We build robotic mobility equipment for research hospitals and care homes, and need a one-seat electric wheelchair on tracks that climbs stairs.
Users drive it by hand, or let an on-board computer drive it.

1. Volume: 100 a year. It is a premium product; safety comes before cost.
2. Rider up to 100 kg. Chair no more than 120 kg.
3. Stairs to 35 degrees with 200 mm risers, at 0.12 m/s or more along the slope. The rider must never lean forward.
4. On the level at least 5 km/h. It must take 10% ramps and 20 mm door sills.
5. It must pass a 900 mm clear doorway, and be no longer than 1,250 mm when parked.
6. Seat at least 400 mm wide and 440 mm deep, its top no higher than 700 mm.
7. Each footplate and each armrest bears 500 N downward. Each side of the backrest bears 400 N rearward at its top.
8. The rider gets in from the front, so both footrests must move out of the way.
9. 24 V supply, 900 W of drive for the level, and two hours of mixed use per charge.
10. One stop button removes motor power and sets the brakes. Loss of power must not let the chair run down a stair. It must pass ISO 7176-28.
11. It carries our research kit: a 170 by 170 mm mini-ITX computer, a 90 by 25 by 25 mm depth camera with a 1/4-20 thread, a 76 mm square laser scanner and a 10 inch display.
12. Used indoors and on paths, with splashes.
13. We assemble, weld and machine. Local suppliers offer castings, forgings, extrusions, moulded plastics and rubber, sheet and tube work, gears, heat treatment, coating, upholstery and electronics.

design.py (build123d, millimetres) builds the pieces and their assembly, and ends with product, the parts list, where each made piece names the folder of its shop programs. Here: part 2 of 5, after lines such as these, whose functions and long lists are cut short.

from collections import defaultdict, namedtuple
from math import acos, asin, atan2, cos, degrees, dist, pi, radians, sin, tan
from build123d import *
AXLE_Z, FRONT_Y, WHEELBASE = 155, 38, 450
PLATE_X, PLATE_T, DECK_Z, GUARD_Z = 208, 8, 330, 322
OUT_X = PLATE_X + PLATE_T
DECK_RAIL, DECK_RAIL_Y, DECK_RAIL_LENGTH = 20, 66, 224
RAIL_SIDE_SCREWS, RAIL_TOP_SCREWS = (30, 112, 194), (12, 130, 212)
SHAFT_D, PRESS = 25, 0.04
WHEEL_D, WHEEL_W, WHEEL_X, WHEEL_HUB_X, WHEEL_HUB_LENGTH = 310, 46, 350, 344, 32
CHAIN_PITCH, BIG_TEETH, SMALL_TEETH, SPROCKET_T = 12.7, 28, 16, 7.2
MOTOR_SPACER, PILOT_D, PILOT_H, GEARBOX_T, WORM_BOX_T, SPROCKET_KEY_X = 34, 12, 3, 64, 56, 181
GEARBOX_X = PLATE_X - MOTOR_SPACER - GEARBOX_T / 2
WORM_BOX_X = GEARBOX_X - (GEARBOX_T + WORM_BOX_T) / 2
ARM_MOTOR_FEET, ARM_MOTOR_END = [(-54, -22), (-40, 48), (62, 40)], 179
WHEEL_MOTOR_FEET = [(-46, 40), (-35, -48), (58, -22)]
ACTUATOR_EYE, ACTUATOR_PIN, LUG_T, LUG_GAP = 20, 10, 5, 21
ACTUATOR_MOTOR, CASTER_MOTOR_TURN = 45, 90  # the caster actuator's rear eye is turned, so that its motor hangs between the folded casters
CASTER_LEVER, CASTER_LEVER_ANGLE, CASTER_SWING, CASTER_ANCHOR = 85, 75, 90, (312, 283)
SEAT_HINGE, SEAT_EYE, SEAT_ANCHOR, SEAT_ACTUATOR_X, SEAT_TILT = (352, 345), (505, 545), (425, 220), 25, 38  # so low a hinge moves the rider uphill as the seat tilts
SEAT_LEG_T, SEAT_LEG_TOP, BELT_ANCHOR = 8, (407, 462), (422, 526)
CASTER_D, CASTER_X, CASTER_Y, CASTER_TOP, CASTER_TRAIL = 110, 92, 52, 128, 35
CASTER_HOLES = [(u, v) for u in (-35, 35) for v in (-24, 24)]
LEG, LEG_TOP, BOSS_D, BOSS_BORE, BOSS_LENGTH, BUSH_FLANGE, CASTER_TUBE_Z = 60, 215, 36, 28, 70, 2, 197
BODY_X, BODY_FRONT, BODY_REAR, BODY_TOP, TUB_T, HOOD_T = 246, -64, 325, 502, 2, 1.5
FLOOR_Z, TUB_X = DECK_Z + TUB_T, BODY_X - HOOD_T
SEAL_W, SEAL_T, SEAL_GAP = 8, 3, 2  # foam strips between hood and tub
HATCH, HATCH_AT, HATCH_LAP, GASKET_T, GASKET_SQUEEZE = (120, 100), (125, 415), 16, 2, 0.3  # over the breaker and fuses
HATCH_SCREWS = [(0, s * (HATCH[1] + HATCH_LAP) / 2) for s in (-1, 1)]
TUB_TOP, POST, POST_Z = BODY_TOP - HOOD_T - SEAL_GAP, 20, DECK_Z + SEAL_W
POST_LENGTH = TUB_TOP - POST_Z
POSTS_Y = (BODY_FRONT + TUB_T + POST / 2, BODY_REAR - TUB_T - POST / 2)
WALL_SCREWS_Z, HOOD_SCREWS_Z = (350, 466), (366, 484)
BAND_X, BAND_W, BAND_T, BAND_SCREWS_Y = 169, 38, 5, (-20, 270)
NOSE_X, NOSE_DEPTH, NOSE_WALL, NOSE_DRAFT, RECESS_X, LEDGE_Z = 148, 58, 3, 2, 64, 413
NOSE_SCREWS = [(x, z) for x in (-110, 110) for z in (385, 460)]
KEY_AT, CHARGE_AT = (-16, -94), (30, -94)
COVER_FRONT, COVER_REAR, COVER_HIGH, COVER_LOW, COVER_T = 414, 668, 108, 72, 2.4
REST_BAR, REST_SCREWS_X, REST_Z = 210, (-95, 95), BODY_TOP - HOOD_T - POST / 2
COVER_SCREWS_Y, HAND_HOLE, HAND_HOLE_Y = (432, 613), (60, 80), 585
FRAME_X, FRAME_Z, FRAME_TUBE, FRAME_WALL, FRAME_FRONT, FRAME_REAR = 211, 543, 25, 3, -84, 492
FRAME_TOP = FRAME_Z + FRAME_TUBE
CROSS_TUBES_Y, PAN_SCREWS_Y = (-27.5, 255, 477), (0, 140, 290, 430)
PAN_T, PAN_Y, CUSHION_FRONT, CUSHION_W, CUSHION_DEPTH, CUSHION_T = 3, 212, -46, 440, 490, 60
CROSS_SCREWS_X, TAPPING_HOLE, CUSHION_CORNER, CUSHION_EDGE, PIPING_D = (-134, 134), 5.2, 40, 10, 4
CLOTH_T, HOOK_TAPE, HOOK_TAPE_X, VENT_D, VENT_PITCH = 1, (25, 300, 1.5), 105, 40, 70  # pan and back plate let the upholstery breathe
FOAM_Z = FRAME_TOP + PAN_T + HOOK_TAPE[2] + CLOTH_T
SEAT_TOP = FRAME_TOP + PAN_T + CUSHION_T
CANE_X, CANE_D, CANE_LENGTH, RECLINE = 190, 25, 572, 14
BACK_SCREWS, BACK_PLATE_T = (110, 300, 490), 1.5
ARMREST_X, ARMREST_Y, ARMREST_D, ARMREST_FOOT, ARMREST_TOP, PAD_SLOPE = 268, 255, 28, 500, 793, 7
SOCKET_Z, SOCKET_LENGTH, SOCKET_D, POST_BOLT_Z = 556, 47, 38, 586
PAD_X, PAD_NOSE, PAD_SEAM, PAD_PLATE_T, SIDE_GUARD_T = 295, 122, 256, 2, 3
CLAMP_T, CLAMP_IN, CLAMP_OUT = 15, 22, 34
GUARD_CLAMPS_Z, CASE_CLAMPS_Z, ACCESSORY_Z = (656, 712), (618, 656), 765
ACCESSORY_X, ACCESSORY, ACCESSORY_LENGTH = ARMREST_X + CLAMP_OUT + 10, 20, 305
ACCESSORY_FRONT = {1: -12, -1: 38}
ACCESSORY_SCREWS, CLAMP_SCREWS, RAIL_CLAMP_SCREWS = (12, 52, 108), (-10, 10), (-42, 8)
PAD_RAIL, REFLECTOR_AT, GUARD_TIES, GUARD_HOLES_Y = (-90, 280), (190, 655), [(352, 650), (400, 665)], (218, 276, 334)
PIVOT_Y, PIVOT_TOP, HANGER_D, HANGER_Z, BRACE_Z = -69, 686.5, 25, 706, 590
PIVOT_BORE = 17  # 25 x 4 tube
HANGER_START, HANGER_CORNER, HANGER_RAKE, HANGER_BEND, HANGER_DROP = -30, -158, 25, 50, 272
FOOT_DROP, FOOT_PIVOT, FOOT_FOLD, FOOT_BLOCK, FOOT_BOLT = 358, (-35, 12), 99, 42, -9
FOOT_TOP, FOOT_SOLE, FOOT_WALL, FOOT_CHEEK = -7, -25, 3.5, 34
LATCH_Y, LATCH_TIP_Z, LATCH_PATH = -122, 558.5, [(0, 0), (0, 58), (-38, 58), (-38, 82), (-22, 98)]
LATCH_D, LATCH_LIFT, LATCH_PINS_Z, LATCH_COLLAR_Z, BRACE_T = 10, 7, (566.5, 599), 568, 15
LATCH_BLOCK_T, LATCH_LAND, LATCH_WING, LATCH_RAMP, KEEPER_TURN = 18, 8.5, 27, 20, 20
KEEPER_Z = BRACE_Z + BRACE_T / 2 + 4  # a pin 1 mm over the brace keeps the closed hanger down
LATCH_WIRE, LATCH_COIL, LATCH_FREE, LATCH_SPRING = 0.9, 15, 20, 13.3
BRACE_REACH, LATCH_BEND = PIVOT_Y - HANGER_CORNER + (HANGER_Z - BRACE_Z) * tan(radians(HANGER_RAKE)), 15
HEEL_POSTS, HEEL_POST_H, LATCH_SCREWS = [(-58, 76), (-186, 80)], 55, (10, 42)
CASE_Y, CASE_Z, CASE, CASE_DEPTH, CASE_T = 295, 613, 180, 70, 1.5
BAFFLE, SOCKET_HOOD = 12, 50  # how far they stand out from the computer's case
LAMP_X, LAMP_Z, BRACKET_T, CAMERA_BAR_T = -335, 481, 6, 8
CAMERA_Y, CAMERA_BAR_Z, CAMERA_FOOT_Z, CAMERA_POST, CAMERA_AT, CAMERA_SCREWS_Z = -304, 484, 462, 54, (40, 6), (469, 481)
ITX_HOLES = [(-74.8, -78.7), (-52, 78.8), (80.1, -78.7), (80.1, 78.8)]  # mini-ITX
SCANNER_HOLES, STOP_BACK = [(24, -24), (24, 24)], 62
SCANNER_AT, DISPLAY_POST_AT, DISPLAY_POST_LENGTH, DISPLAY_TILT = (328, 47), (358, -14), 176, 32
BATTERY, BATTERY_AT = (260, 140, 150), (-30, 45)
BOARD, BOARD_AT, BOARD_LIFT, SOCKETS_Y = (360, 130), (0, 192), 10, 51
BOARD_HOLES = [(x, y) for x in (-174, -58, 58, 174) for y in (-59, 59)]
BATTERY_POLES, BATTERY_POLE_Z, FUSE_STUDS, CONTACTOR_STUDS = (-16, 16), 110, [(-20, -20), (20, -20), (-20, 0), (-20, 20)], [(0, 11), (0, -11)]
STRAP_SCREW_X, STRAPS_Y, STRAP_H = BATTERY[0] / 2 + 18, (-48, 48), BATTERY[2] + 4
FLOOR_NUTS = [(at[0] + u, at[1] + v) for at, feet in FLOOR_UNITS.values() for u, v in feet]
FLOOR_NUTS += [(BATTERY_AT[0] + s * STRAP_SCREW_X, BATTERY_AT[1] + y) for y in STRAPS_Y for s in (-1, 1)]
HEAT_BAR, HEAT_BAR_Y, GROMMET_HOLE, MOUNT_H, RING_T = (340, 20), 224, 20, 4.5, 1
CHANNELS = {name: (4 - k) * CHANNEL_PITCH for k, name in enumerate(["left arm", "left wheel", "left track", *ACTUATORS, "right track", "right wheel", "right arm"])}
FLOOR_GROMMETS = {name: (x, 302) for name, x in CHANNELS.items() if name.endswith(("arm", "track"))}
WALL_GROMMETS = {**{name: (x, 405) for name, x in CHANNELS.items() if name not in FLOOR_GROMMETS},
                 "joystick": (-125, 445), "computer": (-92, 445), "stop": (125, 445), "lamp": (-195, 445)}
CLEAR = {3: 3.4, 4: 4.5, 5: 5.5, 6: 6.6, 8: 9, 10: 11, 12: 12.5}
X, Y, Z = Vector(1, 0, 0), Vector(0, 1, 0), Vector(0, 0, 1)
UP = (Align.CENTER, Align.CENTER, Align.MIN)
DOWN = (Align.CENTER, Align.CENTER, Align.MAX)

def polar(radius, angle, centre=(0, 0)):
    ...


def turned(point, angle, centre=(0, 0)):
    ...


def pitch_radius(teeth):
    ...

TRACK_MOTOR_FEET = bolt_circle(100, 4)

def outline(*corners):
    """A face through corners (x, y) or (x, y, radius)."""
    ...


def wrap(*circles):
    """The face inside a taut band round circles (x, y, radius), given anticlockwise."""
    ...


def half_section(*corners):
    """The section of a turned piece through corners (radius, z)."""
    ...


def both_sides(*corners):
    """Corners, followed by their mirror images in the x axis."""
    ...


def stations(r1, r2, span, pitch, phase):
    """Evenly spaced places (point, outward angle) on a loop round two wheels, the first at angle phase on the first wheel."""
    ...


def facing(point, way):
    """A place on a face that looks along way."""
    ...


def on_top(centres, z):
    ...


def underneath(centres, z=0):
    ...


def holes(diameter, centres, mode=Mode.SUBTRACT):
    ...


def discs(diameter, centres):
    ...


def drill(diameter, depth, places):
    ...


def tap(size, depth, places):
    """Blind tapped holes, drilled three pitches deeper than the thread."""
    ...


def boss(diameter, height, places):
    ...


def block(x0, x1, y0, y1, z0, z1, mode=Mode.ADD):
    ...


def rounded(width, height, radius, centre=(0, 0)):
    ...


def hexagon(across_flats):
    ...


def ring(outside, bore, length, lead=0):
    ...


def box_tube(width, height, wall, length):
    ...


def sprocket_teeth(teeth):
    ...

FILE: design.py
def make_caster_foot():
    with BuildPart() as part:
        with BuildSketch():
            add(rounded(88, 86, 6, (0, -7)))
            holes(6, CASTER_HOLES)
            holes(40, [(0, FRONT_Y - CASTER_Y)])
        extrude(amount=6)
    return part.part


def make_caster_boss():
    return ring(BOSS_D, BOSS_BORE, BOSS_LENGTH, 0.5)


def make_caster_bush():
    """One short bush a side, with play enough for two shafts that stand a degree out of line."""
    r, bore = BOSS_BORE / 2 + PRESS, SHAFT_D / 2 + 0.15
    with BuildPart() as part:
        revolve(half_section((bore + 0.3, -18), (r - 0.4, -18), (r, -17.5), (r, 0), (BOSS_D / 2, 0), (BOSS_D / 2, BUSH_FLANGE), (bore + 0.3, BUSH_FLANGE),
                             (bore, BUSH_FLANGE - 0.3), (bore, -17.7)), Axis.Z)
    return part.part


def make_caster_tube():
    return ring(25, 20, 2 * CASTER_X + LEG)


def make_caster_lever():
    eye, tube = polar(CASTER_LEVER, CASTER_LEVER_ANGLE), (0, CASTER_TUBE_Z - AXLE_Z)
    with BuildPart() as part:
        with BuildSketch():
            add(wrap((0, 0, 24), (*eye, 13), (*tube, 21)))
            holes(28, [(0, 0)])
            holes(25.3, [tube])
            holes(ACTUATOR_PIN + 0.2, [eye])
        extrude(amount=LUG_T)
    return part.part


# ---------------------------------------------------------------- body

def channel(u0, u1, base, tip, thickness):
    """Section of a sheet bent to a U with an inside radius of one thickness; its legs end at tip."""
    inner = base + (thickness if tip > base else -thickness)
    return outline((u0, tip), (u0, base, 2 * thickness), (u1, base, 2 * thickness), (u1, tip), (u1 - thickness, tip),
                   (u1 - thickness, inner, thickness), (u0 + thickness, inner, thickness), (u0 + thickness, tip))


def make_tub():
    posts = [(s * (TUB_X - POST / 2), z) for s in (-1, 1) for z in WALL_SCREWS_Z]
    with BuildPart() as part:
        extrude(Plane.YZ * channel(BODY_FRONT, BODY_REAR, DECK_Z, TUB_TOP, TUB_T), TUB_X - SEAL_GAP, both=True)
        with BuildSketch(Plane.XY.offset(DECK_Z)):
            discs(CLEAR[6], [(s * (PLATE_X - DECK_RAIL / 2), DECK_RAIL_Y + y) for s in (-1, 1) for y in RAIL_TOP_SCREWS])
            discs(CLEAR[3], [turned(hole, 0, BOARD_AT) for hole in BOARD_HOLES])
            discs(6.4, FLOOR_NUTS)
            discs(GROMMET_HOLE, FLOOR_GROMMETS.values())
        extrude(amount=TUB_T, mode=Mode.SUBTRACT)
        with BuildSketch(Plane.XZ.offset(-BODY_FRONT)):
            discs(CLEAR[5], [*posts, *((x, REST_Z) for x in REST_SCREWS_X)])
            discs(CLEAR[6], NOSE_SCREWS)
            with Locations((7, 366)):
                RectangleRounded(100, 40, 10)
        extrude(amount=-TUB_T, mode=Mode.SUBTRACT)
        with BuildSketch(Plane.XZ.offset(-BODY_REAR)):
            discs(CLEAR[5], posts)
            discs(GROMMET_HOLE, WALL_GROMMETS.values())
        extrude(amount=TUB_T, mode=Mode.SUBTRACT)
    return part.part


def make_hood():
    with BuildPart() as part:
        extrude(Plane.XZ.offset(-BODY_REAR) * channel(-BODY_X, BODY_X, BODY_TOP, DECK_Z, HOOD_T), BODY_REAR - BODY_FRONT)
        with BuildSketch(Plane.YZ):
            discs(CLEAR[5], [(y, z) for y in POSTS_Y for z in HOOD_SCREWS_Z])
        extrude(amount=BODY_X, both=True, mode=Mode.SUBTRACT)
        with BuildSketch(Plane.YZ):
            add(rounded(*HATCH, 8, HATCH_AT))
            discs(6.4, [turned(at, 0, HATCH_AT) for at in HATCH_SCREWS])
        extrude(amount=BODY_X, mode=Mode.SUBTRACT)
        drill(CLEAR[4], HOOD_T, [Pos(s * BAND_X, y, BODY_TOP) for s in (-1, 1) for y in BAND_SCREWS_Y])
    return part.part


def hatch_plate(thickness):
    with BuildPart() as part:
        with BuildSketch():
            RectangleRounded(HATCH[0] + 2 * HATCH_LAP, HATCH[1] + 2 * HATCH_LAP, HATCH_LAP)
            holes(CLEAR[5], HATCH_SCREWS)
        extrude(amount=thickness)
    return part.part


def make_hatch():
    return hatch_plate(TUB_T)


def make_hatch_gasket():
    with BuildPart() as part:
        add(hatch_plate(GASKET_T))
        extrude(rounded(*HATCH, 8), GASKET_T, mode=Mode.SUBTRACT)
    return part.part


def make_corner_post():
    with BuildPart() as part:
        Box(POST, POST, POST_LENGTH, align=UP)
        drill(5, POST, [facing((0, POST / 2, z - POST_Z), Y) for z in WALL_SCREWS_Z])
        drill(5, POST, [facing((POST / 2, 0, z - POST_Z), X) for z in HOOD_SCREWS_Z])
    return part.part


def make_rest_bar():
    """Backs the hood where the front of the seat rests on it."""
    with BuildPart() as part:
        Box(REST_BAR, POST, POST)
        drill(5, POST, [facing((x, POST / 2, 0), Y) for x in REST_SCREWS_X])
    return part.part


def make_hood_band():
    front, top, foot = BODY_FRONT - 13, BODY_TOP + BAND_T, DECK_Z - 6
    with BuildPart() as part:
        extrude(Plane.YZ * outline((front, foot), (front + BAND_T, foot), (front + BAND_T, BODY_TOP, 8), (BODY_REAR - 15, BODY_TOP),
                                   (BODY_REAR - 15, top), (front, top, 8 + BAND_T)), BAND_W / 2, both=True)
        drill(4, BAND_T, [Pos(0, y, top) for y in BAND_SCREWS_Y])
    return part.part


def nose_form(inset):
    front, lean = BODY_FRONT - NOSE_DEPTH + inset, tan(radians(NOSE_DRAFT))
    low, high, half = DECK_Z + inset, BODY_TOP - inset, NOSE_X - inset
    with BuildPart() as part:
        extrude(Plane.YZ * outline((BODY_FRONT, low), (BODY_FRONT, high), (front + 26, high - 32 * lean, 24 - inset), (front, 445, 130),
                                   (front, 368 + inset / 2, 14), (front + 10, 354 + inset / 2, 14), (front + 10, low + 48 * lean, 5 - inset)), NOSE_X + 1, both=True)
        cheek = [(RECESS_X + 20, front - 1, 100), (half - 46 * lean, front + 12, 16 - inset), (half, BODY_FRONT)]
        extrude(outline(*((-c[0], *c[1:]) for c in reversed(cheek)), *cheek), BODY_TOP + 1, mode=Mode.INTERSECT)
        side, ledge = RECESS_X + inset, LEDGE_Z - inset
        recess = outline((-side, ledge, 10 + inset), (side, ledge, 10 + inset), (side + 6, BODY_TOP + 5), (-side - 6, BODY_TOP + 5))
        extrude(Plane.XZ.offset(-BODY_FRONT) * recess, NOSE_DEPTH + 2, taper=-NOSE_DRAFT, mode=Mode.SUBTRACT)
    return part.part


def on_ledge(at):
    return Pos(0, BODY_FRONT, LEDGE_Z) * Rot(NOSE_DRAFT, 0, 0) * Pos(at[0], at[1] - BODY_FRONT)


def nose_room():
    spots = [facing((x, BODY_FRONT, z), -Y) for x, z in NOSE_SCREWS]
    with BuildPart() as part:
        add(nose_form(NOSE_WALL))
        with Locations(*spots):
            add(Solid.revolve(half_section((2.6, 0), (5.5, 0), (6.05, NOSE_DEPTH), (2.05, NOSE_DEPTH)), 360, Axis.Z), mode=Mode.SUBTRACT)
    return part.part


def make_nose_cover():
    with BuildPart() as part:
        add(nose_form(0))
        add(nose_room(), mode=Mode.SUBTRACT)
        drill(19.4, NOSE_WALL + 1, [on_ledge(KEY_AT)])
        drill(24.4, NOSE_WALL + 1, [on_ledge(CHARGE_AT)])
    return part.part


def cover_form(inset):
    """The crown of the rear cover, running on past its open front."""
    half, rear, draft = PLATE_X - 3 - inset, COVER_REAR - 8, tan(radians(5))
    with BuildPart() as part:
        extrude(Plane.XZ.offset(-COVER_REAR) * outline((-half, 0), (half, 0), (half - 130 * draft, 130), (130 * draft - half, 130)), 300)
        with BuildSketch(Plane.YZ):
            add(outline((COVER_FRONT - 30, -10), (rear + 2, -10), (rear - 12, COVER_LOW, 30), (540, COVER_HIGH - 10, 200), (COVER_FRONT - 30, COVER_HIGH)))
            if inset:
                offset(amount=-inset)
        extrude(amount=PLATE_X, both=True, mode=Mode.INTERSECT)
        fillet([e for e in part.edges() if abs(e.center().X) > 150 and e.center().Z > 1 and e.center().Y > COVER_FRONT], 14 - inset)
    return part.part


def cover_openings():
    """Room for two actuators, and a hand hole over each wheel gearmotor's freewheel lever."""
    return [rounded(196, 234, 15, (0, COVER_FRONT + 93)), *(rounded(*HAND_HOLE, 15, (s * GEARBOX_X, HAND_HOLE_Y)) for s in (-1, 1))]


def make_rear_cover():
    with BuildPart() as part:
        add(cover_form(0))
        block(0.3 - OUT_X, OUT_X - 0.3, COVER_FRONT, COVER_REAR, 0, COVER_T)
        add(cover_form(COVER_T), mode=Mode.SUBTRACT)
        split(bisect_by=Plane.XZ.offset(-COVER_FRONT), keep=Keep.BOTTOM)
        for opening in cover_openings():
            extrude(opening, COVER_HIGH, mode=Mode.SUBTRACT)
        drill(CLEAR[4], COVER_T, [Pos(s * (PLATE_X + PLATE_T / 2), y, COVER_T) for s in (-1, 1) for y in COVER_SCREWS_Y])
    return part.part


def make_battery_strap():
    """Its tab keeps the battery from sliding out on the stairs."""
    half, high, t = BATTERY[0] / 2 + 3, STRAP_H, 2
    right, end = [(half + 24, 0), (half + 24, t), (half + t, t, t), (half + t, high + t, 2 * t)], BATTERY[1] / 2 + 0.5 - STRAPS_Y[1]
    with BuildPart() as part:
        section = outline(*right, *((-c[0], *c[1:]) for c in reversed(right)), (-half, 0, 2 * t), (-half, high, t), (half, high, t), (half, 0, 2 * t))
        extrude(Plane.XZ * section, 12.5, both=True)
        extrude(Plane.YZ * outline((0, high), (end, high, t), (end, high - 16), (end + t, high - 16), (end + t, high + t, 2 * t), (0, high + t)), 100, both=True)
        drill(CLEAR[5], t, [Pos(s * STRAP_SCREW_X, 0, t) for s in (-1, 1)])
    return part.part


def make_controller_board():
    with BuildPart() as part:
        with BuildSketch():
            RectangleRounded(*BOARD, 3)
            holes(3.2, BOARD_HOLES)
            holes(3, [(CHANNELS[f"{side} track"] + 3.18, SOCKETS_Y + v) for side in ("left", "right") for v in (-6.17, 6.17)])  # the pegs of Molex Mega-Fit sockets
        extrude(amount=1.6)
    return part.part


def make_heat_bar():
    """Leads the heat of the power bridges into the floor of the tub."""
    with BuildPart() as part:
        Box(*HEAT_BAR, BOARD_LIFT - 2, align=UP)
    return part.part


# ---------------------------------------------------------------- seat

def make_seat_rail():
    with BuildPart() as part:
        add(box_tube(FRAME_TUBE, FRAME_TUBE, FRAME_WALL, FRAME_REAR - FRAME_FRONT))
        drill(CLEAR[5], FRAME_WALL, [facing((0, FRAME_TUBE / 2, y), Y) for y in LATCH_SCREWS])
        drill(3, FRAME_WALL, [facing((0, -FRAME_TUBE / 2, y - FRAME_FRONT), -Y) for y in PAN_SCREWS_Y])
    return part.part


def make_seat_cross_tube():
    length = 2 * FRAME_X - FRAME_TUBE
    with BuildPart() as part:
        add(box_tube(FRAME_TUBE, FRAME_TUBE, 1.5, length))
        drill(TAPPING_HOLE, 2, [facing((-FRAME_TUBE / 2, 0, length / 2 + x), -X) for x in CROSS_SCREWS_X])
    return part.part


def make_tilt_beam():
    return box_tube(FRAME_TUBE, FRAME_TUBE, FRAME_WALL, 2 * FRAME_X - FRAME_TUBE)


def make_seat_pan():
    with BuildPart() as part:
        with BuildSketch():
            RectangleRounded(CUSHION_W - 2, 484, 12)
            with GridLocations(VENT_PITCH, VENT_PITCH, 5, 6):
                Circle(VENT_D / 2, mode=Mode.SUBTRACT)
        extrude(amount=PAN_T)
        with Locations(*((s * FRAME_X, y - PAN_Y, PAN_T) for s in (-1, 1) for y in PAN_SCREWS_Y)):
            CounterSinkHole(CLEAR[3] / 2, 3.36, counter_sink_angle=90)
    return part.part


def make_seat_leg():
    """Reaches from the seat rail down to the hinge; x rearward and y up from the floor."""
    y, z = SEAT_HINGE
    with BuildPart() as part:
        with BuildSketch():
            add(outline((SEAT_LEG_TOP[0], FRAME_Z), (y - 25, z - 17, 13), (y + 12, z - 17, 13), (SEAT_LEG_TOP[1], FRAME_Z)))
            holes(14, [SEAT_HINGE])
            holes(8, [BELT_ANCHOR])
        extrude(amount=SEAT_LEG_T)
    return part.part


def make_belt_spacer():
    return ring(18, 8.5, 8, 0.3)


def make_tilt_lug():
    root = CROSS_TUBES_Y[-1] + FRAME_TUBE / 2 - SEAT_EYE[0]
    low, high = FRAME_Z - SEAT_EYE[1], FRAME_TOP - SEAT_EYE[1]
    with BuildPart() as part:
        with BuildSketch():
            add(outline((root, high), (root, low), (root - FRAME_TUBE, low), (root - FRAME_TUBE, -13, 4), (13, -13, 12), (13, 10, 10)))
            holes(ACTUATOR_PIN + 0.2, [(0, 0)])
        extrude(amount=LUG_T)
    return part.part


def make_rest_post():
    return box_tube(40, 20, 2, FRAME_TOP - BODY_TOP - 8)


def make_back_cane():
    """z = 0 is the middle of the mitre."""
    with BuildPart() as part:
        with Locations((0, 0, -10)):
            add(ring(CANE_D, CANE_D - 6, CANE_LENGTH + 10))
        split(bisect_by=Plane.XY.rotated((RECLINE, 0, 0)))
        drill(10.1, 8, [facing((0, CANE_D / 2, z), Y) for z in BACK_SCREWS])
    return part.part


def make_cane_bush():
    """Welded flush into the cane and tapped M5."""
    return ring(10, 5, 10)


def make_cane_sleeve():
    with BuildPart() as part:
        revolve(half_section((CANE_D / 2, -68), (16, -68), (18, 0, 60), (18, 24, 16), (0, 24), (0, 0), (CANE_D / 2, 0)), Axis.Z)
    return part.part


def make_back_plate():
    """x across the seat, y up the canes."""
    half = CANE_X + 12
    with BuildPart() as part:
        with BuildSketch():
            add(outline((-half, 70, 10), (half, 70, 10), (half, 501, 4), (CANE_X - 20, 501, 4), (CANE_X - 20, 578, 6), (0, 552, 600),
                        (20 - CANE_X, 578, 6), (20 - CANE_X, 501, 4), (-half, 501, 4)))
            holes(CLEAR[5], [(s * CANE_X, v) for s in (-1, 1) for v in BACK_SCREWS])
            with Locations((0, 290)), GridLocations(VENT_PITCH, VENT_PITCH, 5, 6):
                Circle(VENT_D / 2, mode=Mode.SUBTRACT)
        extrude(amount=BACK_PLATE_T)
    return part.part


def crown(x, y0, y1, height, fullness):
    """A section across x with a flat base from y0 to y1; fullness 2 is half an ellipse, 6 nearly square."""
    middle, half, points = (y0 + y1) / 2, (y1 - y0) / 2, []
    for f in (1, 0.985, 0.94, 0.85, 0.68, 0.38, 0, -0.38, -0.68, -0.85, -0.94, -0.985, -1):
        rise = (1 - abs(f) ** fullness) ** (1 / fullness)
        points.append(Vector(x, middle + f * (half - 0.08 * height * rise), height * rise))
    return Wire([Edge.make_spline(points, parameters=list(range(13))), Edge.make_line(points[-1], points[0])])


def cane_room(s, grow=0):
    """The channel in the back of the pad for one cane and its sleeve."""
    with BuildPart() as part:
        for start, end, base, top, height, radius in ((50, 500, 15.5, 13.5, CANE_D + 1, 10), (500 - grow, 580, 22, 19, CANE_D + 7, 14)):
            section = outline((-base - grow, -1), (base + grow, -1), (top + grow, height + grow, radius + grow), (-top - grow, height + grow, radius + grow))
            extrude(Plane.XZ.offset(-start) * Pos(s * CANE_X, 0) * section, start - end)
    return part.part


def back_lobe(grow=0):
    """Half the back pad, with its side bolster; x across, y up the canes, z forward."""
    rows = [(0, 72, 512, 25), (20, 72, 536, 31), (45, 72, 552, 34), (75, 72, 560, 38), (105, 72, 562, 45), (135, 72, 562, 56),
            (162, 72, 552, 70), (185, 72, 518, 84), (205, 74, 486, 90), (218 + 0.3 * grow, 80, 466, 80), (226 + 0.7 * grow, 96, 446, 52)]
    return Solid.make_loft([crown(x, low - grow, high + grow, height + grow, 5) for x, low, high, height in rows])


def back_form(grow):
    """The pad and both canes, as the cloth lies over them; it spans from each lobe to the cane's sleeve."""
    top = CANE_D + 8 + grow
    shoulder = outline((95 - grow, -1), (CANE_X + 23 + grow, -1), (CANE_X + 20 + grow, top, 14 + grow), (110 - grow, top, 14 + grow))
    with BuildPart() as part:
        add([back_lobe(grow), cane_room(1, grow)])
        extrude(Plane.XZ.offset(-450) * shoulder, -140)
        mirror(about=Plane.YZ)
    return part.part


def make_back_pad():
    with BuildPart() as part:
        add(back_lobe())
        add(cane_room(1), mode=Mode.SUBTRACT)
        mirror(about=Plane.YZ)
    return part.part


def make_back_cover():
    """Woven mesh with a seam between the lobes. Seam allowances and zip are left off"""
    with BuildPart() as part:
        add(back_form(CLOTH_T))
        block(-250, 250, 72 - CLOTH_T, 570, 0, 100, Mode.INTERSECT)
        add(back_form(0), mode=Mode.SUBTRACT)
    return part.part


def make_back_lining():
    half = CANE_X - 20
    with BuildPart() as part:
        extrude(outline((-half, 70, 4), (half, 70, 4), (half, 578, 6), (0, 552, 600), (-half, 578, 6)), CLOTH_T)
    return part.part


def cushion_form(inset):
    with BuildPart() as part:
        with BuildSketch():
            RectangleRounded(CUSHION_W - 2 * inset, CUSHION_DEPTH - 2 * inset, CUSHION_CORNER - inset)
        extrude(amount=SEAT_TOP - FOAM_Z - inset, taper=2)
        fillet(part.edges().group_by(Axis.Z)[-1], CUSHION_EDGE - inset)
    return part.part


def make_cushion():
    return cushion_form(CLOTH_T)


def make_cushion_cover():
    """Seam allowances and zip are left off"""
    with BuildPart() as part:
        add(cushion_form(0))
        add(cushion_form(CLOTH_T), mode=Mode.SUBTRACT)
    return part.part


def make_cushion_base():
    return make_slab(CUSHION_W, CUSHION_DEPTH, CLOTH_T, CUSHION_CORNER)


# ---------------------------------------------------------------- armrests

def make_socket_plate():
    reach = ARMREST_X - FRAME_X - FRAME_TUBE / 2
    with BuildPart() as part:
        with BuildSketch():
            add(outline(*both_sides((-reach, -40), (26, -22, 22))))
            holes(SOCKET_D + 0.3, [(0, 0)])
        extrude(amount=10)
    return part.part


def make_armrest_socket():
    with BuildPart() as part:
        add(ring(SOCKET_D, ARMREST_D + 0.5, SOCKET_LENGTH, 0.5))
        drill(CLEAR[6], SOCKET_D, [facing((0, SOCKET_D / 2, POST_BOLT_Z - SOCKET_Z), Y)])
    return part.part


def make_armrest_post():
    length = ARMREST_TOP - ARMREST_FOOT
    with BuildPart() as part:
        add(ring(ARMREST_D, ARMREST_D - 4, length + 10))
        split(bisect_by=Plane.XY.offset(length).rotated((-PAD_SLOPE, 0, 0)), keep=Keep.BOTTOM)
        drill(CLEAR[6], ARMREST_D, [facing((0, ARMREST_D / 2, POST_BOLT_Z - ARMREST_FOOT - step), Y) for step in (0, 20)])
    return part.part


def make_armrest_rail():
    return box_tube(30, 20, 1.5, PAD_RAIL[1] - PAD_RAIL[0])


def make_pad_plate():
    with BuildPart() as part:
        with BuildSketch():
            add(outline(*both_sides((20, -36, 15), (245, -36, 30), (375, -22, 12))))
            holes(22, [(50 + 36 * k, 0) for k in range(9)])
        extrude(amount=PAD_PLATE_T)
    return part.part


def make_arm_pad():
    rows = [(0, 26, 24), (8, 36, 31), (26, 43, 35), (70, 45, 38), (130, 45, 41), (190, 44, 42), (240, 43, 39), (275, 40, 31), (320, 37, 24), (365, 34, 16), (392, 30, 10), (402, 22, 6)]
    with BuildPart() as part:
        add(Solid.make_loft([crown(x, -half, half, height, 6) for x, half, height in rows]))
        extrude(Plane.YZ.offset(PAD_SEAM) * rounded(100, 100, 5) - Face(crown(PAD_SEAM, -39.5, 39.5, 33, 6)), 1.5, both=True, mode=Mode.SUBTRACT)
    return part.part


def clamp(front, size, screws):
    """Slit collar with a face for brackets on +x; front holds the corners of its forward side."""
    with BuildPart() as part:
        with BuildSketch():
            add(outline((CLAMP_OUT, 17, 2), (10, 19, 4), (10, 32, 2), (-11, 32, 2), (-11, 19, 4), (-CLAMP_IN, 12, 6), (-CLAMP_IN, -19, 12), *front))
            holes(ARMREST_D, [(0, 0)])
            with Locations((0, 24)):
                Rectangle(4, 24, mode=Mode.SUBTRACT)
        extrude(amount=CLAMP_T / 2, both=True)
        drill(CLEAR[5], 10, [facing((10, 25.5, 0), X)])
        drill(5, 11, [facing((-11, 25.5, 0), -X)])
        tap(size, 12, [facing((CLAMP_OUT, y, 0), X) for y in screws])
    return part.part


def make_post_clamp():
    with BuildPart() as part:
        add(clamp([(CLAMP_OUT, -19, 2)], 5, CLAMP_SCREWS))
        drill(5, 9, [facing((-CLAMP_IN, 0, 0), -X)])  # for the side guard
    return part.part


def make_rail_clamp():
    return clamp([(16, -51, 4), (CLAMP_OUT, -51, 2)], 6, RAIL_CLAMP_SCREWS)


def make_side_guard():
    """x rearward and y up from the floor; it is left whole round its screws and under the tie mounts."""
    blank = outline((134, 618, 10), (426, 618, 10), (412, 740, 25), (214, 756, 50), (162, 718, 60), (122, 666, 20))
    screws, spares = [(ARMREST_Y, z) for z in GUARD_CLAMPS_Z], [(y, z) for y in GUARD_HOLES_Y for z in GUARD_CLAMPS_Z]
    mesh = [(y + 6 * (row % 2), 628 + 10 * row) for row in range(13) for y in range(130, 420, 12)]
    mesh = [p for p in mesh if all(dist(p, q) > 11 for q in screws + spares) and all(dist(p, q) > 15 for q in GUARD_TIES)]
    with BuildPart() as part:
        with BuildSketch():
            add(blank)
            holes(CLEAR[5], screws)
            holes(10, spares)
            holes(4.5, [p for p in mesh if blank.is_inside(p) and blank.outer_wire().distance_to(p) > 7])
        extrude(amount=SIDE_GUARD_T)
    return part.part


def make_accessory_rail():
    with BuildPart() as part:
        Box(ACCESSORY, ACCESSORY_LENGTH, ACCESSORY, align=(Align.CENTER, Align.MIN, Align.CENTER))
        seats = sorted({ARMREST_Y - front + y for front in ACCESSORY_FRONT.values() for y in RAIL_CLAMP_SCREWS})
        drill(CLEAR[6], ACCESSORY, [facing((ACCESSORY / 2, y, 0), X) for y in seats])
        drill(CLEAR[5], ACCESSORY, [Pos(0, y, ACCESSORY / 2) for y in ACCESSORY_SCREWS])
    return part.part


# ---------------------------------------------------------------- footrests

def make_pivot_tube():
    with BuildPart() as part:
        add(ring(HANGER_D, PIVOT_BORE, PIVOT_TOP - FRAME_TOP))
        drill(6, HANGER_D, [facing((0, HANGER_D / 2, KEEPER_Z - FRAME_TOP), Y)])
    return part.part


def make_pivot_bush():
    collar, seat = HANGER_Z - HANGER_D / 2 - PIVOT_TOP, PIVOT_BORE / 2 - 0.1
    with BuildPart() as part:
        revolve(half_section((6.15, -50), (seat - 0.5, -50), (seat, -49), (seat, 0), (13, 0), (13, collar - 0.5), (12.5, collar), (6.65, collar), (6.15, collar - 0.5)), Axis.Z)
    return part.part


def latch_blank():
    land, wing = LATCH_LAND, LATCH_WING
    right = [(land, -58, 6), (wing, -44, 4), (wing, -18, 4), (land, -1, 4), (land, 50, 2)]
    with BuildPart() as part:
        with BuildSketch():
            add(outline(*right, *((-c[0], *c[1:]) for c in reversed(right))))
            holes(LATCH_D + 0.8, [(0, LATCH_Y - FRAME_FRONT)])
            holes(5, [(0, y) for y in LATCH_SCREWS])
        extrude(amount=LATCH_BLOCK_T)
    return part.part


def make_latch_block():
    """Plugs the seat rail; the bolt rides up either ramp and drops into its hole. y = 0 is the end of the rail."""
    with BuildPart() as part:
        add(latch_blank())
        for s in (-1, 1):
            split(bisect_by=Plane((s * LATCH_LAND, 0, LATCH_BLOCK_T)).rotated((0, s * LATCH_RAMP, 0)), keep=Keep.BOTTOM)
    return part.part


def make_hanger():
    """Origin where the level and the raked leg would meet."""
    with BuildPart() as part:
        with BuildLine(Plane.YZ) as path:
            FilletPolyline((HANGER_START - HANGER_CORNER, 0), (0, 0), polar(HANGER_DROP, -90 - HANGER_RAKE), radius=HANGER_BEND)
        with BuildSketch(Plane.XZ.offset(HANGER_CORNER - HANGER_START)):
            Circle(HANGER_D / 2)
            Circle(HANGER_D / 2 - 2, mode=Mode.SUBTRACT)
        sweep(path=path.wire())
        drill(12.1, 8, underneath([(0, PIVOT_Y - HANGER_CORNER)], -HANGER_D / 2))
        drill(CLEAR[6], HANGER_D, [facing((HANGER_D / 2, *polar(HANGER_DROP - 20, -90 - HANGER_RAKE)), X)])
    return part.part


def make_hanger_pin():
    with BuildPart() as part:
        Cylinder(6, 80, align=UP)
        chamfer(part.edges().filter_by(GeomType.CIRCLE), 1)
    return part.part


def make_hanger_brace():
    """Its fork bears on the pivot tube at the origin; the other end is coped to the hanger."""
    top = BRACE_T / 2
    with BuildPart() as part:
        block(-10, 10, 6 - BRACE_REACH, -8, -top, top)
        drill(HANGER_D + 0.4, BRACE_T, [Pos(0, 0, top)])
        drill(LATCH_D + 0.3, BRACE_T, [Pos(0, LATCH_Y - PIVOT_Y, top)])
        drill(HANGER_D + 0.2, 40, [Pos(0, -BRACE_REACH, 0) * Rot(-HANGER_RAKE, 0, 0) * Pos(0, 0, 20)])
    return part.part


def make_latch_lever():
    """Sprung bolt with a handle; z = 0 is its tip."""
    with BuildPart() as part:
        with BuildLine(Plane.YZ) as path:
            FilletPolyline(*LATCH_PATH, radius=LATCH_BEND)
        with BuildSketch():
            Circle(LATCH_D / 2)
        sweep(path=path.wire())
        chamfer(part.faces().filter_by(GeomType.PLANE).edges(), 1)
        drill(3, LATCH_D, [facing((LATCH_D / 2, 0, z - LATCH_TIP_Z), X) for z in LATCH_PINS_Z])
    return part.part


def make_latch_collar():
    """Seats the latch's spring, and meets the brace before the spring is solid."""
    bore, top = LATCH_D / 2 + 0.1, BRACE_Z - BRACE_T / 2 - LATCH_LIFT - LATCH_COLLAR_Z
    with BuildPart() as part:
        revolve(half_section((bore, 0), (8.5, 0), (8.5, 1.2), (6.3, 1.2), (6.3, top), (bore, top)), Axis.Z)
    return part.part


def make_latch_spring():
    return ring(LATCH_COIL, LATCH_COIL - 2 * LATCH_WIRE, LATCH_SPRING)


def make_leg_sleeve():
    with BuildPart() as part:
        add(ring(32, HANGER_D + 0.4, 42, 1))
        drill(CLEAR[6], 32, [facing((16, 0, 20), X)])
    return part.part


def make_leg_rod():
    """z = 0 is the middle of the foot block."""
    with BuildPart() as part:
        boss(20, 198, [Pos(0, 0, -24)])
        drill(CLEAR[6], 20, [facing((10, 0, z), X) for z in (FOOT_BOLT, *(FOOT_DROP - HANGER_DROP + 20 + step for step in (0, 20, 40)))])
    return part.part


def make_foot_block():
    """y up the leg rod, +x outward."""
    u, v = FOOT_PIVOT
    with BuildPart() as part:
        with BuildSketch():
            add(outline((21, -26, 3), (21, 26, 3), (-21, 26, 10), (u - 10, v + 9, 10), (u - 10, v - 10, 10), (-21, v - 14, 5.5), (-21, -26, 1)))
            holes(8.3, [FOOT_PIVOT])
        extrude(amount=FOOT_BLOCK / 2, both=True)
        drill(20.4, 52, [facing((0, 26, 0), Y)])
        drill(CLEAR[6], 21, [facing((21, FOOT_BOLT, 0), X)])
        drill(6, 21, [facing((-21, FOOT_BOLT, 0), -X)])
    return part.part


def make_block_cap():
    return ring(34, CLEAR[6], 2)


def make_leg_boot():
    with BuildPart() as part:
        revolve(half_section((10.2, 0), (19, 0), (19, 6), (14, 54), (10.2, 54)), Axis.Z)
    return part.part


def footplate_form(inset):
    inner, heel, (u, v) = 12 - FRAME_X, -21, FOOT_PIVOT
    notch, crest = FOOT_BLOCK / 2 + 1.2 + inset, v + 12 - inset
    with BuildPart() as part:
        with BuildSketch(Plane.XY.offset(FOOT_SOLE)):
            add(outline((heel, -42), (heel, 66, 8), (-60, 95, 15), (inner, 95, 8), (inner, -95, 8), (-68, -95, 15)))
            if inset:
                offset(amount=-inset)
        extrude(amount=55, taper=1)
        cheek = outline((0, FOOT_SOLE), (0, v - 12), (heel - 1.5 - inset, v - 10), (heel - 2 - inset, crest, 11 - inset), (u - 9, crest, 10), (-84, FOOT_TOP - inset, 30),
                        (inner - 1, FOOT_TOP - inset), (inner - 1, FOOT_SOLE))
        extrude(Plane.XZ * cheek, 100, both=True, mode=Mode.INTERSECT)
        extrude(Pos(0, 0, FOOT_TOP - 3 - inset) * outline(*both_sides((u - 14 - inset, -notch), (0, -notch))), 40, taper=-1, mode=Mode.SUBTRACT)
        behind = outline((inner - 1, FOOT_CHEEK - inset), (0, FOOT_CHEEK - inset), (0, 100), (inner - 1, 100))
        extrude(Pos(0, 0, FOOT_TOP - inset) * behind, 40, taper=-0.6, mode=Mode.SUBTRACT)
    return part.part

def footplate_room():
    """The pockets between the ribs underneath."""
    columns, rows = (-210, -168, -136, -104, -72, -10), (-100, -64, 1.3 - FOOT_CHEEK, 0, FOOT_CHEEK - 2, 60, 100)
    with BuildPart() as part:
        with BuildSketch(Plane.XY.offset(FOOT_SOLE)):
            for x0, x1 in zip(columns, columns[1:]):
                for y0, y1 in zip(rows, rows[1:]):
                    add(rounded(x1 - x0 - 2.2, y1 - y0 - 2.2, 2, ((x0 + x1) / 2, (y0 + y1) / 2)))
        extrude(amount=55, taper=0.6)
        add(footplate_form(FOOT_WALL), mode=Mode.INTERSECT)
        with Locations(*on_top(HEEL_POSTS, FOOT_TOP - FOOT_WALL)):
            Cone(6.2, 3.3, HEEL_POST_H, align=UP)
    return part.part


def footplate_recess():
    """Room for the head of the pivot bolt."""
    with BuildPart() as part:
        with Locations(facing((FOOT_PIVOT[0], -FOOT_CHEEK, FOOT_PIVOT[1]), -Y)):
            Cone(7.3, 8.3, 95, align=UP)
    return part.part


def footplate_moulding():
    with BuildPart() as part:
        add(footplate_form(0))
        with Locations(*on_top(HEEL_POSTS, FOOT_TOP)):
            Cone(9, 6, HEEL_POST_H, align=UP)
        add([footplate_room(), footplate_recess()], mode=Mode.SUBTRACT)
    return part.part


def make_left_footplate():
    """In the frame of the leg rod; its heel bears on the foot block below the pivot."""
    with BuildPart() as part:
        add(footplate_moulding())
        drill(8.3, 2 * FOOT_CHEEK + 2, [facing((FOOT_PIVOT[0], -FOOT_CHEEK - 1, FOOT_PIVOT[1]), -Y)])
    return part.part


def make_right_footplate():
    with BuildPart() as part:
        add(make_left_footplate())
        mirror(about=Plane.YZ, mode=Mode.REPLACE)
    return part.part


# ---------------------------------------------------------------- retrofit

def make_case_tray():
    """x forward, y up, z outward from the post clamps."""
    half = CASE / 2 - CASE_T
    flat = half - 2 * CASE_T - 0.5
    with BuildPart() as part:
        extrude(Plane.YZ * channel(-half, half, 0, 40, CASE_T), flat, both=True)
        extrude(Plane.XZ * channel(-half, half, 0, 19.5, CASE_T), flat, both=True)
        block(-half, CASE_T - half, -half, half, 11, 20, Mode.SUBTRACT)
        drill(CLEAR[5], CASE_T, on_top([(CASE_Y - ARMREST_Y + y, z - CASE_Z) for y in CLAMP_SCREWS for z in CASE_CLAMPS_Z], CASE_T))
        drill(CLEAR[3], CASE_T, on_top(ITX_HOLES, CASE_T))
        drill(4.2, CASE_T, [facing((x, s * half, 30), Y * s) for x in (-60, 60) for s in (-1, 1)])
    return part.part


def make_case_cover():
    half, flat = CASE / 2, CASE / 2 - 2 * CASE_T
    with BuildPart() as part:
        extrude(Plane.YZ * channel(-half, half, CASE_DEPTH, 20, CASE_T), flat - 0.5, both=True)
        extrude(Plane.XZ * channel(-half, half, CASE_DEPTH, 20, CASE_T), flat - 0.5, both=True)
        with BuildSketch(Plane.XY.offset(CASE_DEPTH)):
            with Locations((-20, -44)), GridLocations(44, 8, 2, 9):
                SlotOverall(32, 3)
        extrude(amount=-CASE_T, mode=Mode.SUBTRACT)
        with BuildSketch(Plane.YZ.offset(half)):
            with Locations((-36, 44)), GridLocations(8, 0, 10, 1):
                SlotOverall(28, 3, rotation=90)
            with Locations((70, 48)):
                Circle(6.1)
        extrude(amount=-CASE_T, mode=Mode.SUBTRACT)
        block(-half, -half + CASE_T, -76, 76, 20, 36, Mode.SUBTRACT)  # window for the sockets
        drill(CLEAR[3], CASE_T, [facing((x, s * half, 30), Y * s) for x in (-60, 60) for s in (-1, 1)])
    return part.part


def vent_baffle(width, height):
    """Covers a vent and is open only at its foot, y = 0; z = 0 stands on the case."""
    with BuildPart() as part:
        extrude(Plane.XZ * channel(-width / 2, width / 2, BAFFLE, 0, CASE_T), -height)
        block(CASE_T - width / 2, width / 2 - CASE_T, height - CASE_T, height, 0, BAFFLE - CASE_T)
    return part.part


def make_side_baffle():
    return vent_baffle(84, 80)


def make_front_baffle():
    return vent_baffle(36, 88)


def make_socket_hood():
    """Covers the plugs from above and outside; their leads leave behind and beneath."""
    foot, roof, wall = -80, 81.5, 60
    with BuildPart() as part:
        section = outline((foot, wall), (roof, wall, 2 * CASE_T), (roof, 10), (roof - CASE_T, 10), (roof - CASE_T, wall - CASE_T, CASE_T), (foot, wall - CASE_T))
        extrude(Plane.YZ.offset(-CASE / 2) * section, -SOCKET_HOOD)
    return part.part


def make_lamp_bracket():
    post = POST / 2 - TUB_X
    with BuildPart() as part:
        with BuildSketch():
            add(outline((post + 10, 340, 4), (post + 10, LAMP_Z + 14, 4), (LAMP_X + 26, LAMP_Z + 14, 4), (LAMP_X + 16, LAMP_Z + 23, 4), (LAMP_X - 42, LAMP_Z + 23, 6),
                        (LAMP_X - 42, LAMP_Z - 23, 6), (LAMP_X + 16, LAMP_Z - 23, 4), (LAMP_X + 26, LAMP_Z - 10, 4), (post - 12, LAMP_Z - 10, 8), (post - 12, 340, 4)))
            holes(CLEAR[5], [*((post, z) for z in WALL_SCREWS_Z), (LAMP_X - 15, LAMP_Z), (LAMP_X + 15, LAMP_Z)])
            holes(10, [(LAMP_X, LAMP_Z)])
        extrude(amount=BRACKET_T)
    return part.part


def make_camera_bar():
    post = POSTS_Y[0]
    with BuildPart() as part:
        with BuildSketch():
            add(outline((post + 12, 354, 5), (post + 12, CAMERA_BAR_Z + 13, 5), (CAMERA_Y - 10, CAMERA_BAR_Z + 4, 3), (CAMERA_Y - 10, CAMERA_BAR_Z - 22, 3),
                        (post - 12, CAMERA_BAR_Z - 12, 10), (post - 12, 354, 5)))
            holes(CLEAR[5], [*((post, z) for z in HOOD_SCREWS_Z), *((CAMERA_Y, z) for z in CAMERA_SCREWS_Z)])
            with Locations((CAMERA_Y + 40, CAMERA_BAR_Z - 8)):
                SlotOverall(40, 8, mode=Mode.SUBTRACT)
        extrude(amount=CAMERA_BAR_T)
    return part.part


def make_camera_post():
    with BuildPart() as part:
        Box(16, 16, CAMERA_POST, align=UP)
        drill(5, 16, [facing((8, 0, z - CAMERA_FOOT_Z), X) for z in CAMERA_SCREWS_Z])
        tap(5, 12, [Pos(0, 0, CAMERA_POST)])
    return part.part


def make_camera_plate():
    with BuildPart() as part:
        with BuildSketch():
            add(rounded(90, 74, 5, (31, 24)))
            holes(6.8, [CAMERA_AT])  # 1/4-20 tripod screw
        extrude(amount=5)
        with Locations((0, 0, 5)):
            CounterSinkHole(CLEAR[5] / 2, 5.6, counter_sink_angle=90)
    return part.part


def make_scanner_plate():
    with BuildPart() as part:
        with BuildSketch():
            add(outline((286, 112, 8), (286, -8, 8), (338, -44, 8), (378, -44, 8), (378, 90, 8), (330, 112, 8)))
            holes(CLEAR[5], [(ACCESSORY_X, ACCESSORY_FRONT[1] + y) for y in ACCESSORY_SCREWS[::2]])
            holes(CLEAR[5], [turned(hole, 0, SCANNER_AT) for hole in SCANNER_HOLES])
            holes(CLEAR[5], [turned((u, 0), 0, DISPLAY_POST_AT) for u in (-6, 6)])
        extrude(amount=BRACKET_T)
    return part.part


def make_display_post():
    """x across, y up."""
    with BuildPart() as part:
        with BuildSketch():
            add(outline((-13, 0), (13, 0), (13, DISPLAY_POST_LENGTH + 12, 12), (-13, DISPLAY_POST_LENGTH + 12, 12)))
            with Locations((0, 80)):
                SlotOverall(80, 12, rotation=90, mode=Mode.SUBTRACT)
            holes(CLEAR[6], [(0, DISPLAY_POST_LENGTH)])
        extrude(amount=10)
        tap(5, 12, [facing((u, 0, 5), -Y) for u in (-6, 6)])
    return part.part


def make_stop_plate():
    with BuildPart() as part:
        with BuildSketch():
            add(outline(*both_sides((-18, -12, 4), (20, -12, 6), (34, -26, 6), (96, -26, 6))))
            holes(CLEAR[5], [(-10, 0), (10, 0), (STOP_BACK - 20, 0), (STOP_BACK + 20, 0)])
        extrude(amount=BRACKET_T)
    return part.part


# ---------------------------------------------------------------- bought parts

def make_screw(kind, size, length):
    """z = 0 is the face that bears on the work."""
    r, lead = size / 2, min(0.6, 0.12 * size)
    socket = {3: 2, 4: 2.5, 5: 3, 6: 4, 8: 5, 10: 6, 12: 8}.get(size, 2.5)
    shank = [(0, -length), (r - lead, -length), (r, lead - length)]
    if kind == "ISO4762":
        head, top = {5: 8.5, 6: 10, 8: 13, 10: 16}[size] / 2, size
        section = [*shank, (r, 0), (head, 0), (head, 0.9 * top), (head - 0.08 * size, top)]
    elif kind == "ISO7380":
        head, top = {3: 5.7, 4: 7.6, 5: 9.5, 6: 10.5, 6.35: 11, 8: 14, 12: 21}[size] / 2, 0.55 * size
        section = [*shank, (r, 0), (head, 0), (head, 0.15 * top), (0.9 * head, 0.4 * top), (0.68 * head, 0.75 * top), (0.48 * head, top)]
    elif kind == "ISO10642":
        top, section = 0, [*shank, (r, -0.62 * size), (1.12 * size, 0)]
    elif kind == "ISO4026":
        top, socket, section = 0, r, [*shank, (r, 0)]
    else:
        head, top = 0.95 * size, 0.83 * size
        section = [(0, -length), (0.4, -length), (r, 0.8 * size - length), (r, 0), (head, 0), (head, 0.58 * top), (0.65 * head, top)]
    with BuildPart() as part:
        revolve(half_section(*section, (0, top)), Axis.Z)
        extrude(Pos(0, 0, top) * hexagon(socket), -0.4 * size, mode=Mode.SUBTRACT)
    return part.part


def make_locknut(size):
    flats, body, height = {5: (8, 4.7, 6.2), 6: (10, 5.2, 7), 8: (13, 6.8, 9.2), 12: (18, 10.8, 14.4)}[size]
    with BuildPart() as part:
        extrude(hexagon(flats), body)
        Cylinder(0.45 * flats, height, align=UP)
        Hole(size / 2)
    return part.part


def make_clinch_nut(size):
    shank, body, height = {3: (2.1, 3.15, 1.5), 5: (3.2, 4.35, 2)}[size]
    with BuildPart() as part:
        revolve(half_section((size / 2, -0.9), (shank, -0.9), (shank, 0), (body, 0), (body, height), (size / 2, height)), Axis.Z)
    return part.part


def make_standoff():
    with BuildPart() as part:
        extrude(hexagon(5.5), BOARD_LIFT)
        Hole(1.5)
    return part.part


def make_clip(groove, outside, thickness, mouth):
    with BuildPart() as part:
        add(ring(outside, groove, thickness))
        block(0, outside, -mouth / 2, mouth / 2, 0, thickness, Mode.SUBTRACT)
    return part.part


def make_dowel(diameter, length):
    with BuildPart() as part:
        Cylinder(diameter / 2, length, align=UP)
        chamfer(part.edges().filter_by(GeomType.CIRCLE), diameter / 10)
    return part.part


def make_key(width, height):
    """DIN 6885 A, 25 long, lying along z on x = 0."""
    reach = (25 - width) / 2
    with BuildPart() as part:
        extrude(Plane.YZ * wrap((0, -reach, width / 2), (0, reach, width / 2)), height)
    return part.part


def make_bearing_ring(sizes, outer):
    bore, outside, width = sizes
    race = bore + 0.32 * (outside - bore)
    return ring(outside, race + 0.1, width, 0.4) if outer else ring(race, bore, width, 0.4)


def make_flanged_bush():
    with BuildPart() as part:
        revolve(half_section((6, -1), (10, -1), (10, 0), (7, 0), (7, SEAT_LEG_T), (6, SEAT_LEG_T)), Axis.Z)
    return part.part


def chain_rollers(span, phase):
    return stations(pitch_radius(BIG_TEETH), pitch_radius(SMALL_TEETH), span, CHAIN_PITCH, phase)


def make_chain(span, phase):
    big, small = pitch_radius(BIG_TEETH), pitch_radius(SMALL_TEETH)
    with BuildPart() as part:
        with BuildSketch(Plane.XY.offset(3.9), Plane.XY.offset(-7.4)):
            add(wrap((0, 0, big + 5.9), (span, 0, small + 5.9)))
            add(wrap((0, 0, big - 5.9), (span, 0, small - 5.9)), mode=Mode.SUBTRACT)
        extrude(amount=3.5)
        boss(8.5, 17, on_top([point for point, _ in chain_rollers(span, phase)], -8.5))
    return part.part


def make_pinion():
    with BuildPart() as part:
        extrude(sprocket_teeth(SMALL_TEETH), 3.5, both=True)
        Cylinder(25, 19, align=UP)
        Hole(SHAFT_D / 2)
        block(0, SHAFT_D / 2 + 3.3, -4, 4, -4, 20, Mode.SUBTRACT)
        drill(6, 14, [facing((-25, 0, 13.5), -X)])
    return part.part


def make_track_gearmotor():
    """Planetary gearbox, motor, brake and encoder in line behind the flange at z = 0."""
    with BuildPart() as part:
        revolve(half_section((0, -186), (36, -186, 4), (36, -156), (54, -156, 5), (54, -88, 3), (43, -88), (43, 0), (20, 0), (20, 5), (0, 5)), Axis.Z)
        Cylinder(57, 14, align=DOWN)
        drill(8, 14, on_top(TRACK_MOTOR_FEET, 0))
        drill(30.1, 35, [Pos(0, 0, 5)])
    return part.part


def make_output_shaft(collar, end):
    with BuildPart() as part:
        revolve(half_section((0, -30), (15, -30), (15, collar), (12.48, collar), (12.48, end), (0, end)), Axis.Z)
        block(0, 15.5, -4, 4, collar + 1, end - 1)
    return part.part


def gearbox(radius, feet, faces=(-1, 1)):
    with BuildPart() as part:
        Cylinder(radius, GEARBOX_T)
        fillet(part.edges().filter_by(GeomType.CIRCLE), 4)
        for foot in feet:
            extrude(wrap((0, 0, 16), (*foot, 9)), GEARBOX_T / 2, both=True)
        drill(8, GEARBOX_T, on_top(feet, GEARBOX_T / 2))
        drill(PILOT_D, PILOT_H, [facing((*foot, s * GEARBOX_T / 2), Z * s) for foot in feet for s in faces])
    return part.part


def make_arm_gearmotor(s):
    """Motor and brake along x drive a worm box, which bears 4 N m; a two-stage planetary head of size 80 gives the 86 N m."""
    middle = s * (WORM_BOX_X - GEARBOX_X)
    with BuildPart() as part:
        add(gearbox(42, ARM_MOTOR_FEET, [s]))
        with Locations((0, 0, middle)):
            Cylinder(36, WORM_BOX_T)
        block(-40, 54, 4, 58, middle - WORM_BOX_T / 2 + 1, middle + WORM_BOX_T / 2 - 1)
        motor = outline((54, 0), (54, 31, 2), (149, 31, 2), (149, 26), (ARM_MOTOR_END, 26, 4), (ARM_MOTOR_END, 0))
        revolve(Pos(0, 31, middle) * motor, Axis((0, 31, middle), X))
        drill(30.1, 30, [facing((0, 0, s * GEARBOX_T / 2), Z * s)])
    return part.part


def make_wheel_gearmotor():
    """Hollow-shaft worm gearbox about z; motor, brush caps, brake and release lever along y."""
    with BuildPart() as part:
        add(gearbox(50, WHEEL_MOTOR_FEET))
        motor = outline((0, -15), (26, -15, 6), (26, 56), (44, 62), (44, 192, 3), (35, 192), (35, 228, 5), (0, 228))
        revolve(Pos(40, 0) * motor, Axis((40, 0, 0), Y))
        boss(20, 92, [Pos(40, 172, -46)])
        block(70, 104, 206, 212, -5, 5)
        Hole(17.55)
    return part.part


def make_wheel_output():
    with BuildPart() as part:
        revolve(half_section(*both_sides((17.5, GEARBOX_T / 2), (20, GEARBOX_T / 2), (20, GEARBOX_T / 2 + 1), (10, GEARBOX_T / 2 + 1))), Axis.Z)
        block(0, 12.8, -3, 3, -40, 40, Mode.SUBTRACT)
    return part.part


def make_actuator(turn=0):
    """Rear eye at the origin, its pin along x; the motor lies beside the screw tube, turn degrees round from the pin."""
    motor = polar(ACTUATOR_MOTOR, turn)
    with BuildPart() as part:
        extrude(Plane.YZ * wrap((0, 0, 11), (0, 17, 11)), ACTUATOR_EYE / 2, both=True)
        extrude(Pos(0, 0, 18) * wrap((0, 0, 23), (*motor, 23)), 34)
        boss(36, 180, [Pos(0, 0, 52)])
        boss(44, 98, [Pos(*motor, 52)])
        drill(ACTUATOR_EYE + 0.1, 172, [Pos(0, 0, 232)])
        drill(ACTUATOR_PIN, 30, [facing((15, 0, 0), X)])
    return part.part


def make_actuator_rod():
    with BuildPart() as part:
        boss(ACTUATOR_EYE, 200, [Pos(0, 0, -190)])
        fillet(part.edges().sort_by(Axis.Z)[-1], 5)
        drill(ACTUATOR_PIN, 30, [facing((15, 0, 0), X)])
    return part.part


def make_wheel():
    """z = 0 is the inner face of the tyre."""
    hub = WHEEL_HUB_X - WHEEL_X
    with BuildPart() as part:
        revolve(half_section((10, hub), (22, hub), (26, 22), (108, 26), (108, 2), (116, 2), (116, WHEEL_W - 2), (108, WHEEL_W - 2), (100, WHEEL_W - 6),
                             (36, WHEEL_W - 4), (30, WHEEL_W - 4), (30, hub + WHEEL_HUB_LENGTH), (10, hub + WHEEL_HUB_LENGTH)), Axis.Z)
        with BuildSketch():
            with PolarLocations(0, 5, 36):
                add(outline((44, -14, 10), (94, -49, 10), (108, 0, 90), (94, 49, 10), (44, 14, 10)))
        extrude(amount=WHEEL_W, mode=Mode.SUBTRACT)
        block(0, 12.8, -3, 3, hub, WHEEL_W, Mode.SUBTRACT)
    return part.part


def make_tyre():
    r = WHEEL_D / 2
    with BuildPart() as part:
        revolve(half_section((116, 2), (128, 0, 20), (r, 0, 12), (r, WHEEL_W, 12), (128, WHEEL_W, 20), (116, WHEEL_W - 2)), Axis.Z)
        for start, z in ((0, 0), (6, WHEEL_W / 2 + 3)):
            with BuildSketch(Plane.XY.offset(z)):
                with PolarLocations(r, 30, start):
                    Rectangle(8, 5)
            extrude(amount=WHEEL_W / 2 - 3, mode=Mode.SUBTRACT)
        with Locations((0, 0, WHEEL_W / 2 - 8), (0, 0, WHEEL_W / 2 + 6)):
            add(ring(WHEEL_D + 2, WHEEL_D - 6, 2), mode=Mode.SUBTRACT)
    return part.part


def make_hub_cap():
    with BuildPart() as part:
        revolve(half_section((28, -8), (30 + PRESS, -8), (30 + PRESS, 0), (36, 0), (33, 7, 4), (0, 9), (0, 7), (28, 5)), Axis.Z)
    return part.part


def make_caster_plate():
    with BuildPart() as part:
        with BuildSketch():
            RectangleRounded(86, 64, 6)
            holes(CLEAR[6], CASTER_HOLES)
        extrude(amount=-3)
        Cylinder(25, 8, align=DOWN)
    return part.part


def make_caster_fork():
    """z = 0 is the top of the caster; the wheel trails along +x."""
    axle = (CASTER_TRAIL, CASTER_D / 2 - CASTER_TOP)
    with BuildPart() as part:
        extrude(Plane.XZ * outline((-20, -9), (-16, -30, 20), (axle[0] - 8, axle[1] - 12, 10), (axle[0] + 14, axle[1] - 8, 10), (22, -9)), 19, both=True)
        block(-40, 70, -16, 16, -100, -14, Mode.SUBTRACT)
        boss(54, 6, [Pos(0, 0, -14)])
        boss(8, 40, [facing((axle[0], -20, axle[1]), Y)])
        for y in (-19, 24):
            extrude(Plane.XZ.offset(-y) * Pos(*axle) * hexagon(13), 5)
    return part.part


def make_caster_wheel():
    with BuildPart() as part:
        revolve(half_section(*both_sides((40, 13), (36, 13), (34, 6), (14, 6), (12, 15.8), (4.05, 15.8))), Axis.Z)
    return part.part


def make_caster_tyre():
    with BuildPart() as part:
        revolve(half_section(*both_sides((CASTER_D / 2, 14, 10), (40, 14))), Axis.Z)
    return part.part


def make_round_reflector():
    with BuildPart() as part:
        Cylinder(30, 6, align=UP)
        fillet(part.edges().sort_by(Axis.Z)[-1], 2)
    return part.part


def make_slab(width, height, thickness, radius):
    with BuildPart() as part:
        extrude(rounded(width, height, radius), thickness)
    return part.part


def make_buffer():
    with BuildPart() as part:
        extrude(rounded(40, 20, 3), -5)
        extrude(rounded(36.6, 16.6, 1), 12)
    return part.part


def make_tube_plug(bore):
    with BuildPart() as part:
        revolve(half_section((0, -12), (bore / 2 + PRESS, -12), (bore / 2 + PRESS, 0), (12.5, 0), (12.5, 5, 4), (0, 5)), Axis.Z)
    return part.part


def make_box_plug(width, height, wall):
    with BuildPart() as part:
        extrude(rounded(width, height, wall + 1), 3, taper=10)
        extrude(rounded(width - 2 * wall + PRESS, height - 2 * wall + PRESS, 1), -4)
    return part.part


def make_ball_knob():
    with BuildPart() as part:
        Sphere(12)
        drill(LATCH_D + 0.1, 12, underneath([(0, 0)], -12))
    return part.part


def make_piping():
    """Lies in the seam round the cushion's upper edge."""
    height = SEAT_TOP - FOAM_Z - CUSHION_EDGE
    out, up = polar(CUSHION_EDGE + PIPING_D / 2 - 0.1, 45, (-CUSHION_EDGE - height * tan(radians(2)), height))
    seam = Pos(0, 0, up) * rounded(CUSHION_W + 2 * out, CUSHION_DEPTH + 2 * out, CUSHION_CORNER + out).outer_wire()
    with BuildPart() as part:
        with BuildSketch(Plane(seam @ 0, z_dir=seam % 0)):
            Circle(PIPING_D / 2)
        sweep(path=seam)
    return part.part


def make_heel_loop():
    span = dist(*HEEL_POSTS)
    with BuildPart() as part:
        extrude(wrap((0, 0, 10.5), (span, 0, 10.5)), 25, taper=3.1)
        extrude(wrap((0, 0, 9), (span, 0, 9)), 25, taper=3.1, mode=Mode.SUBTRACT)
    return part.part


def make_lap_belt():
    """Lies buckled across the cushion; z = 0 is the height of its anchors. Its sewn loops round buckle and anchors are left off"""
    half = FRAME_X + FRAME_TUBE / 2 + 4
    with BuildPart() as part:
        extrude(Plane.XZ * channel(-half, half, SEAT_TOP + 2 - BELT_ANCHOR[1], 34, 2), 19, both=True)
    return part.part


def make_belt_anchor():
    with BuildPart() as part:
        with BuildSketch():
            add(outline((-13, -13, 12), (13, -13, 12), (23, 22, 4), (23, 34, 4), (-23, 34, 4), (-23, 22, 4)))
            holes(8.5, [(0, 0)])
        extrude(amount=3)
    return part.part


def make_battery():
    with BuildPart() as part:
        Box(*BATTERY, align=UP)
        fillet(part.edges().filter_by(Axis.Z), 8)
        terminals = [facing((BATTERY[0] / 2, y, BATTERY_POLE_Z), X) for y in BATTERY_POLES]
        boss(16, 4, terminals)
        boss(6, 16, terminals)
        block(50, 70, -BATTERY[1] / 2 - 2, 0, 27, 39)
    return part.part
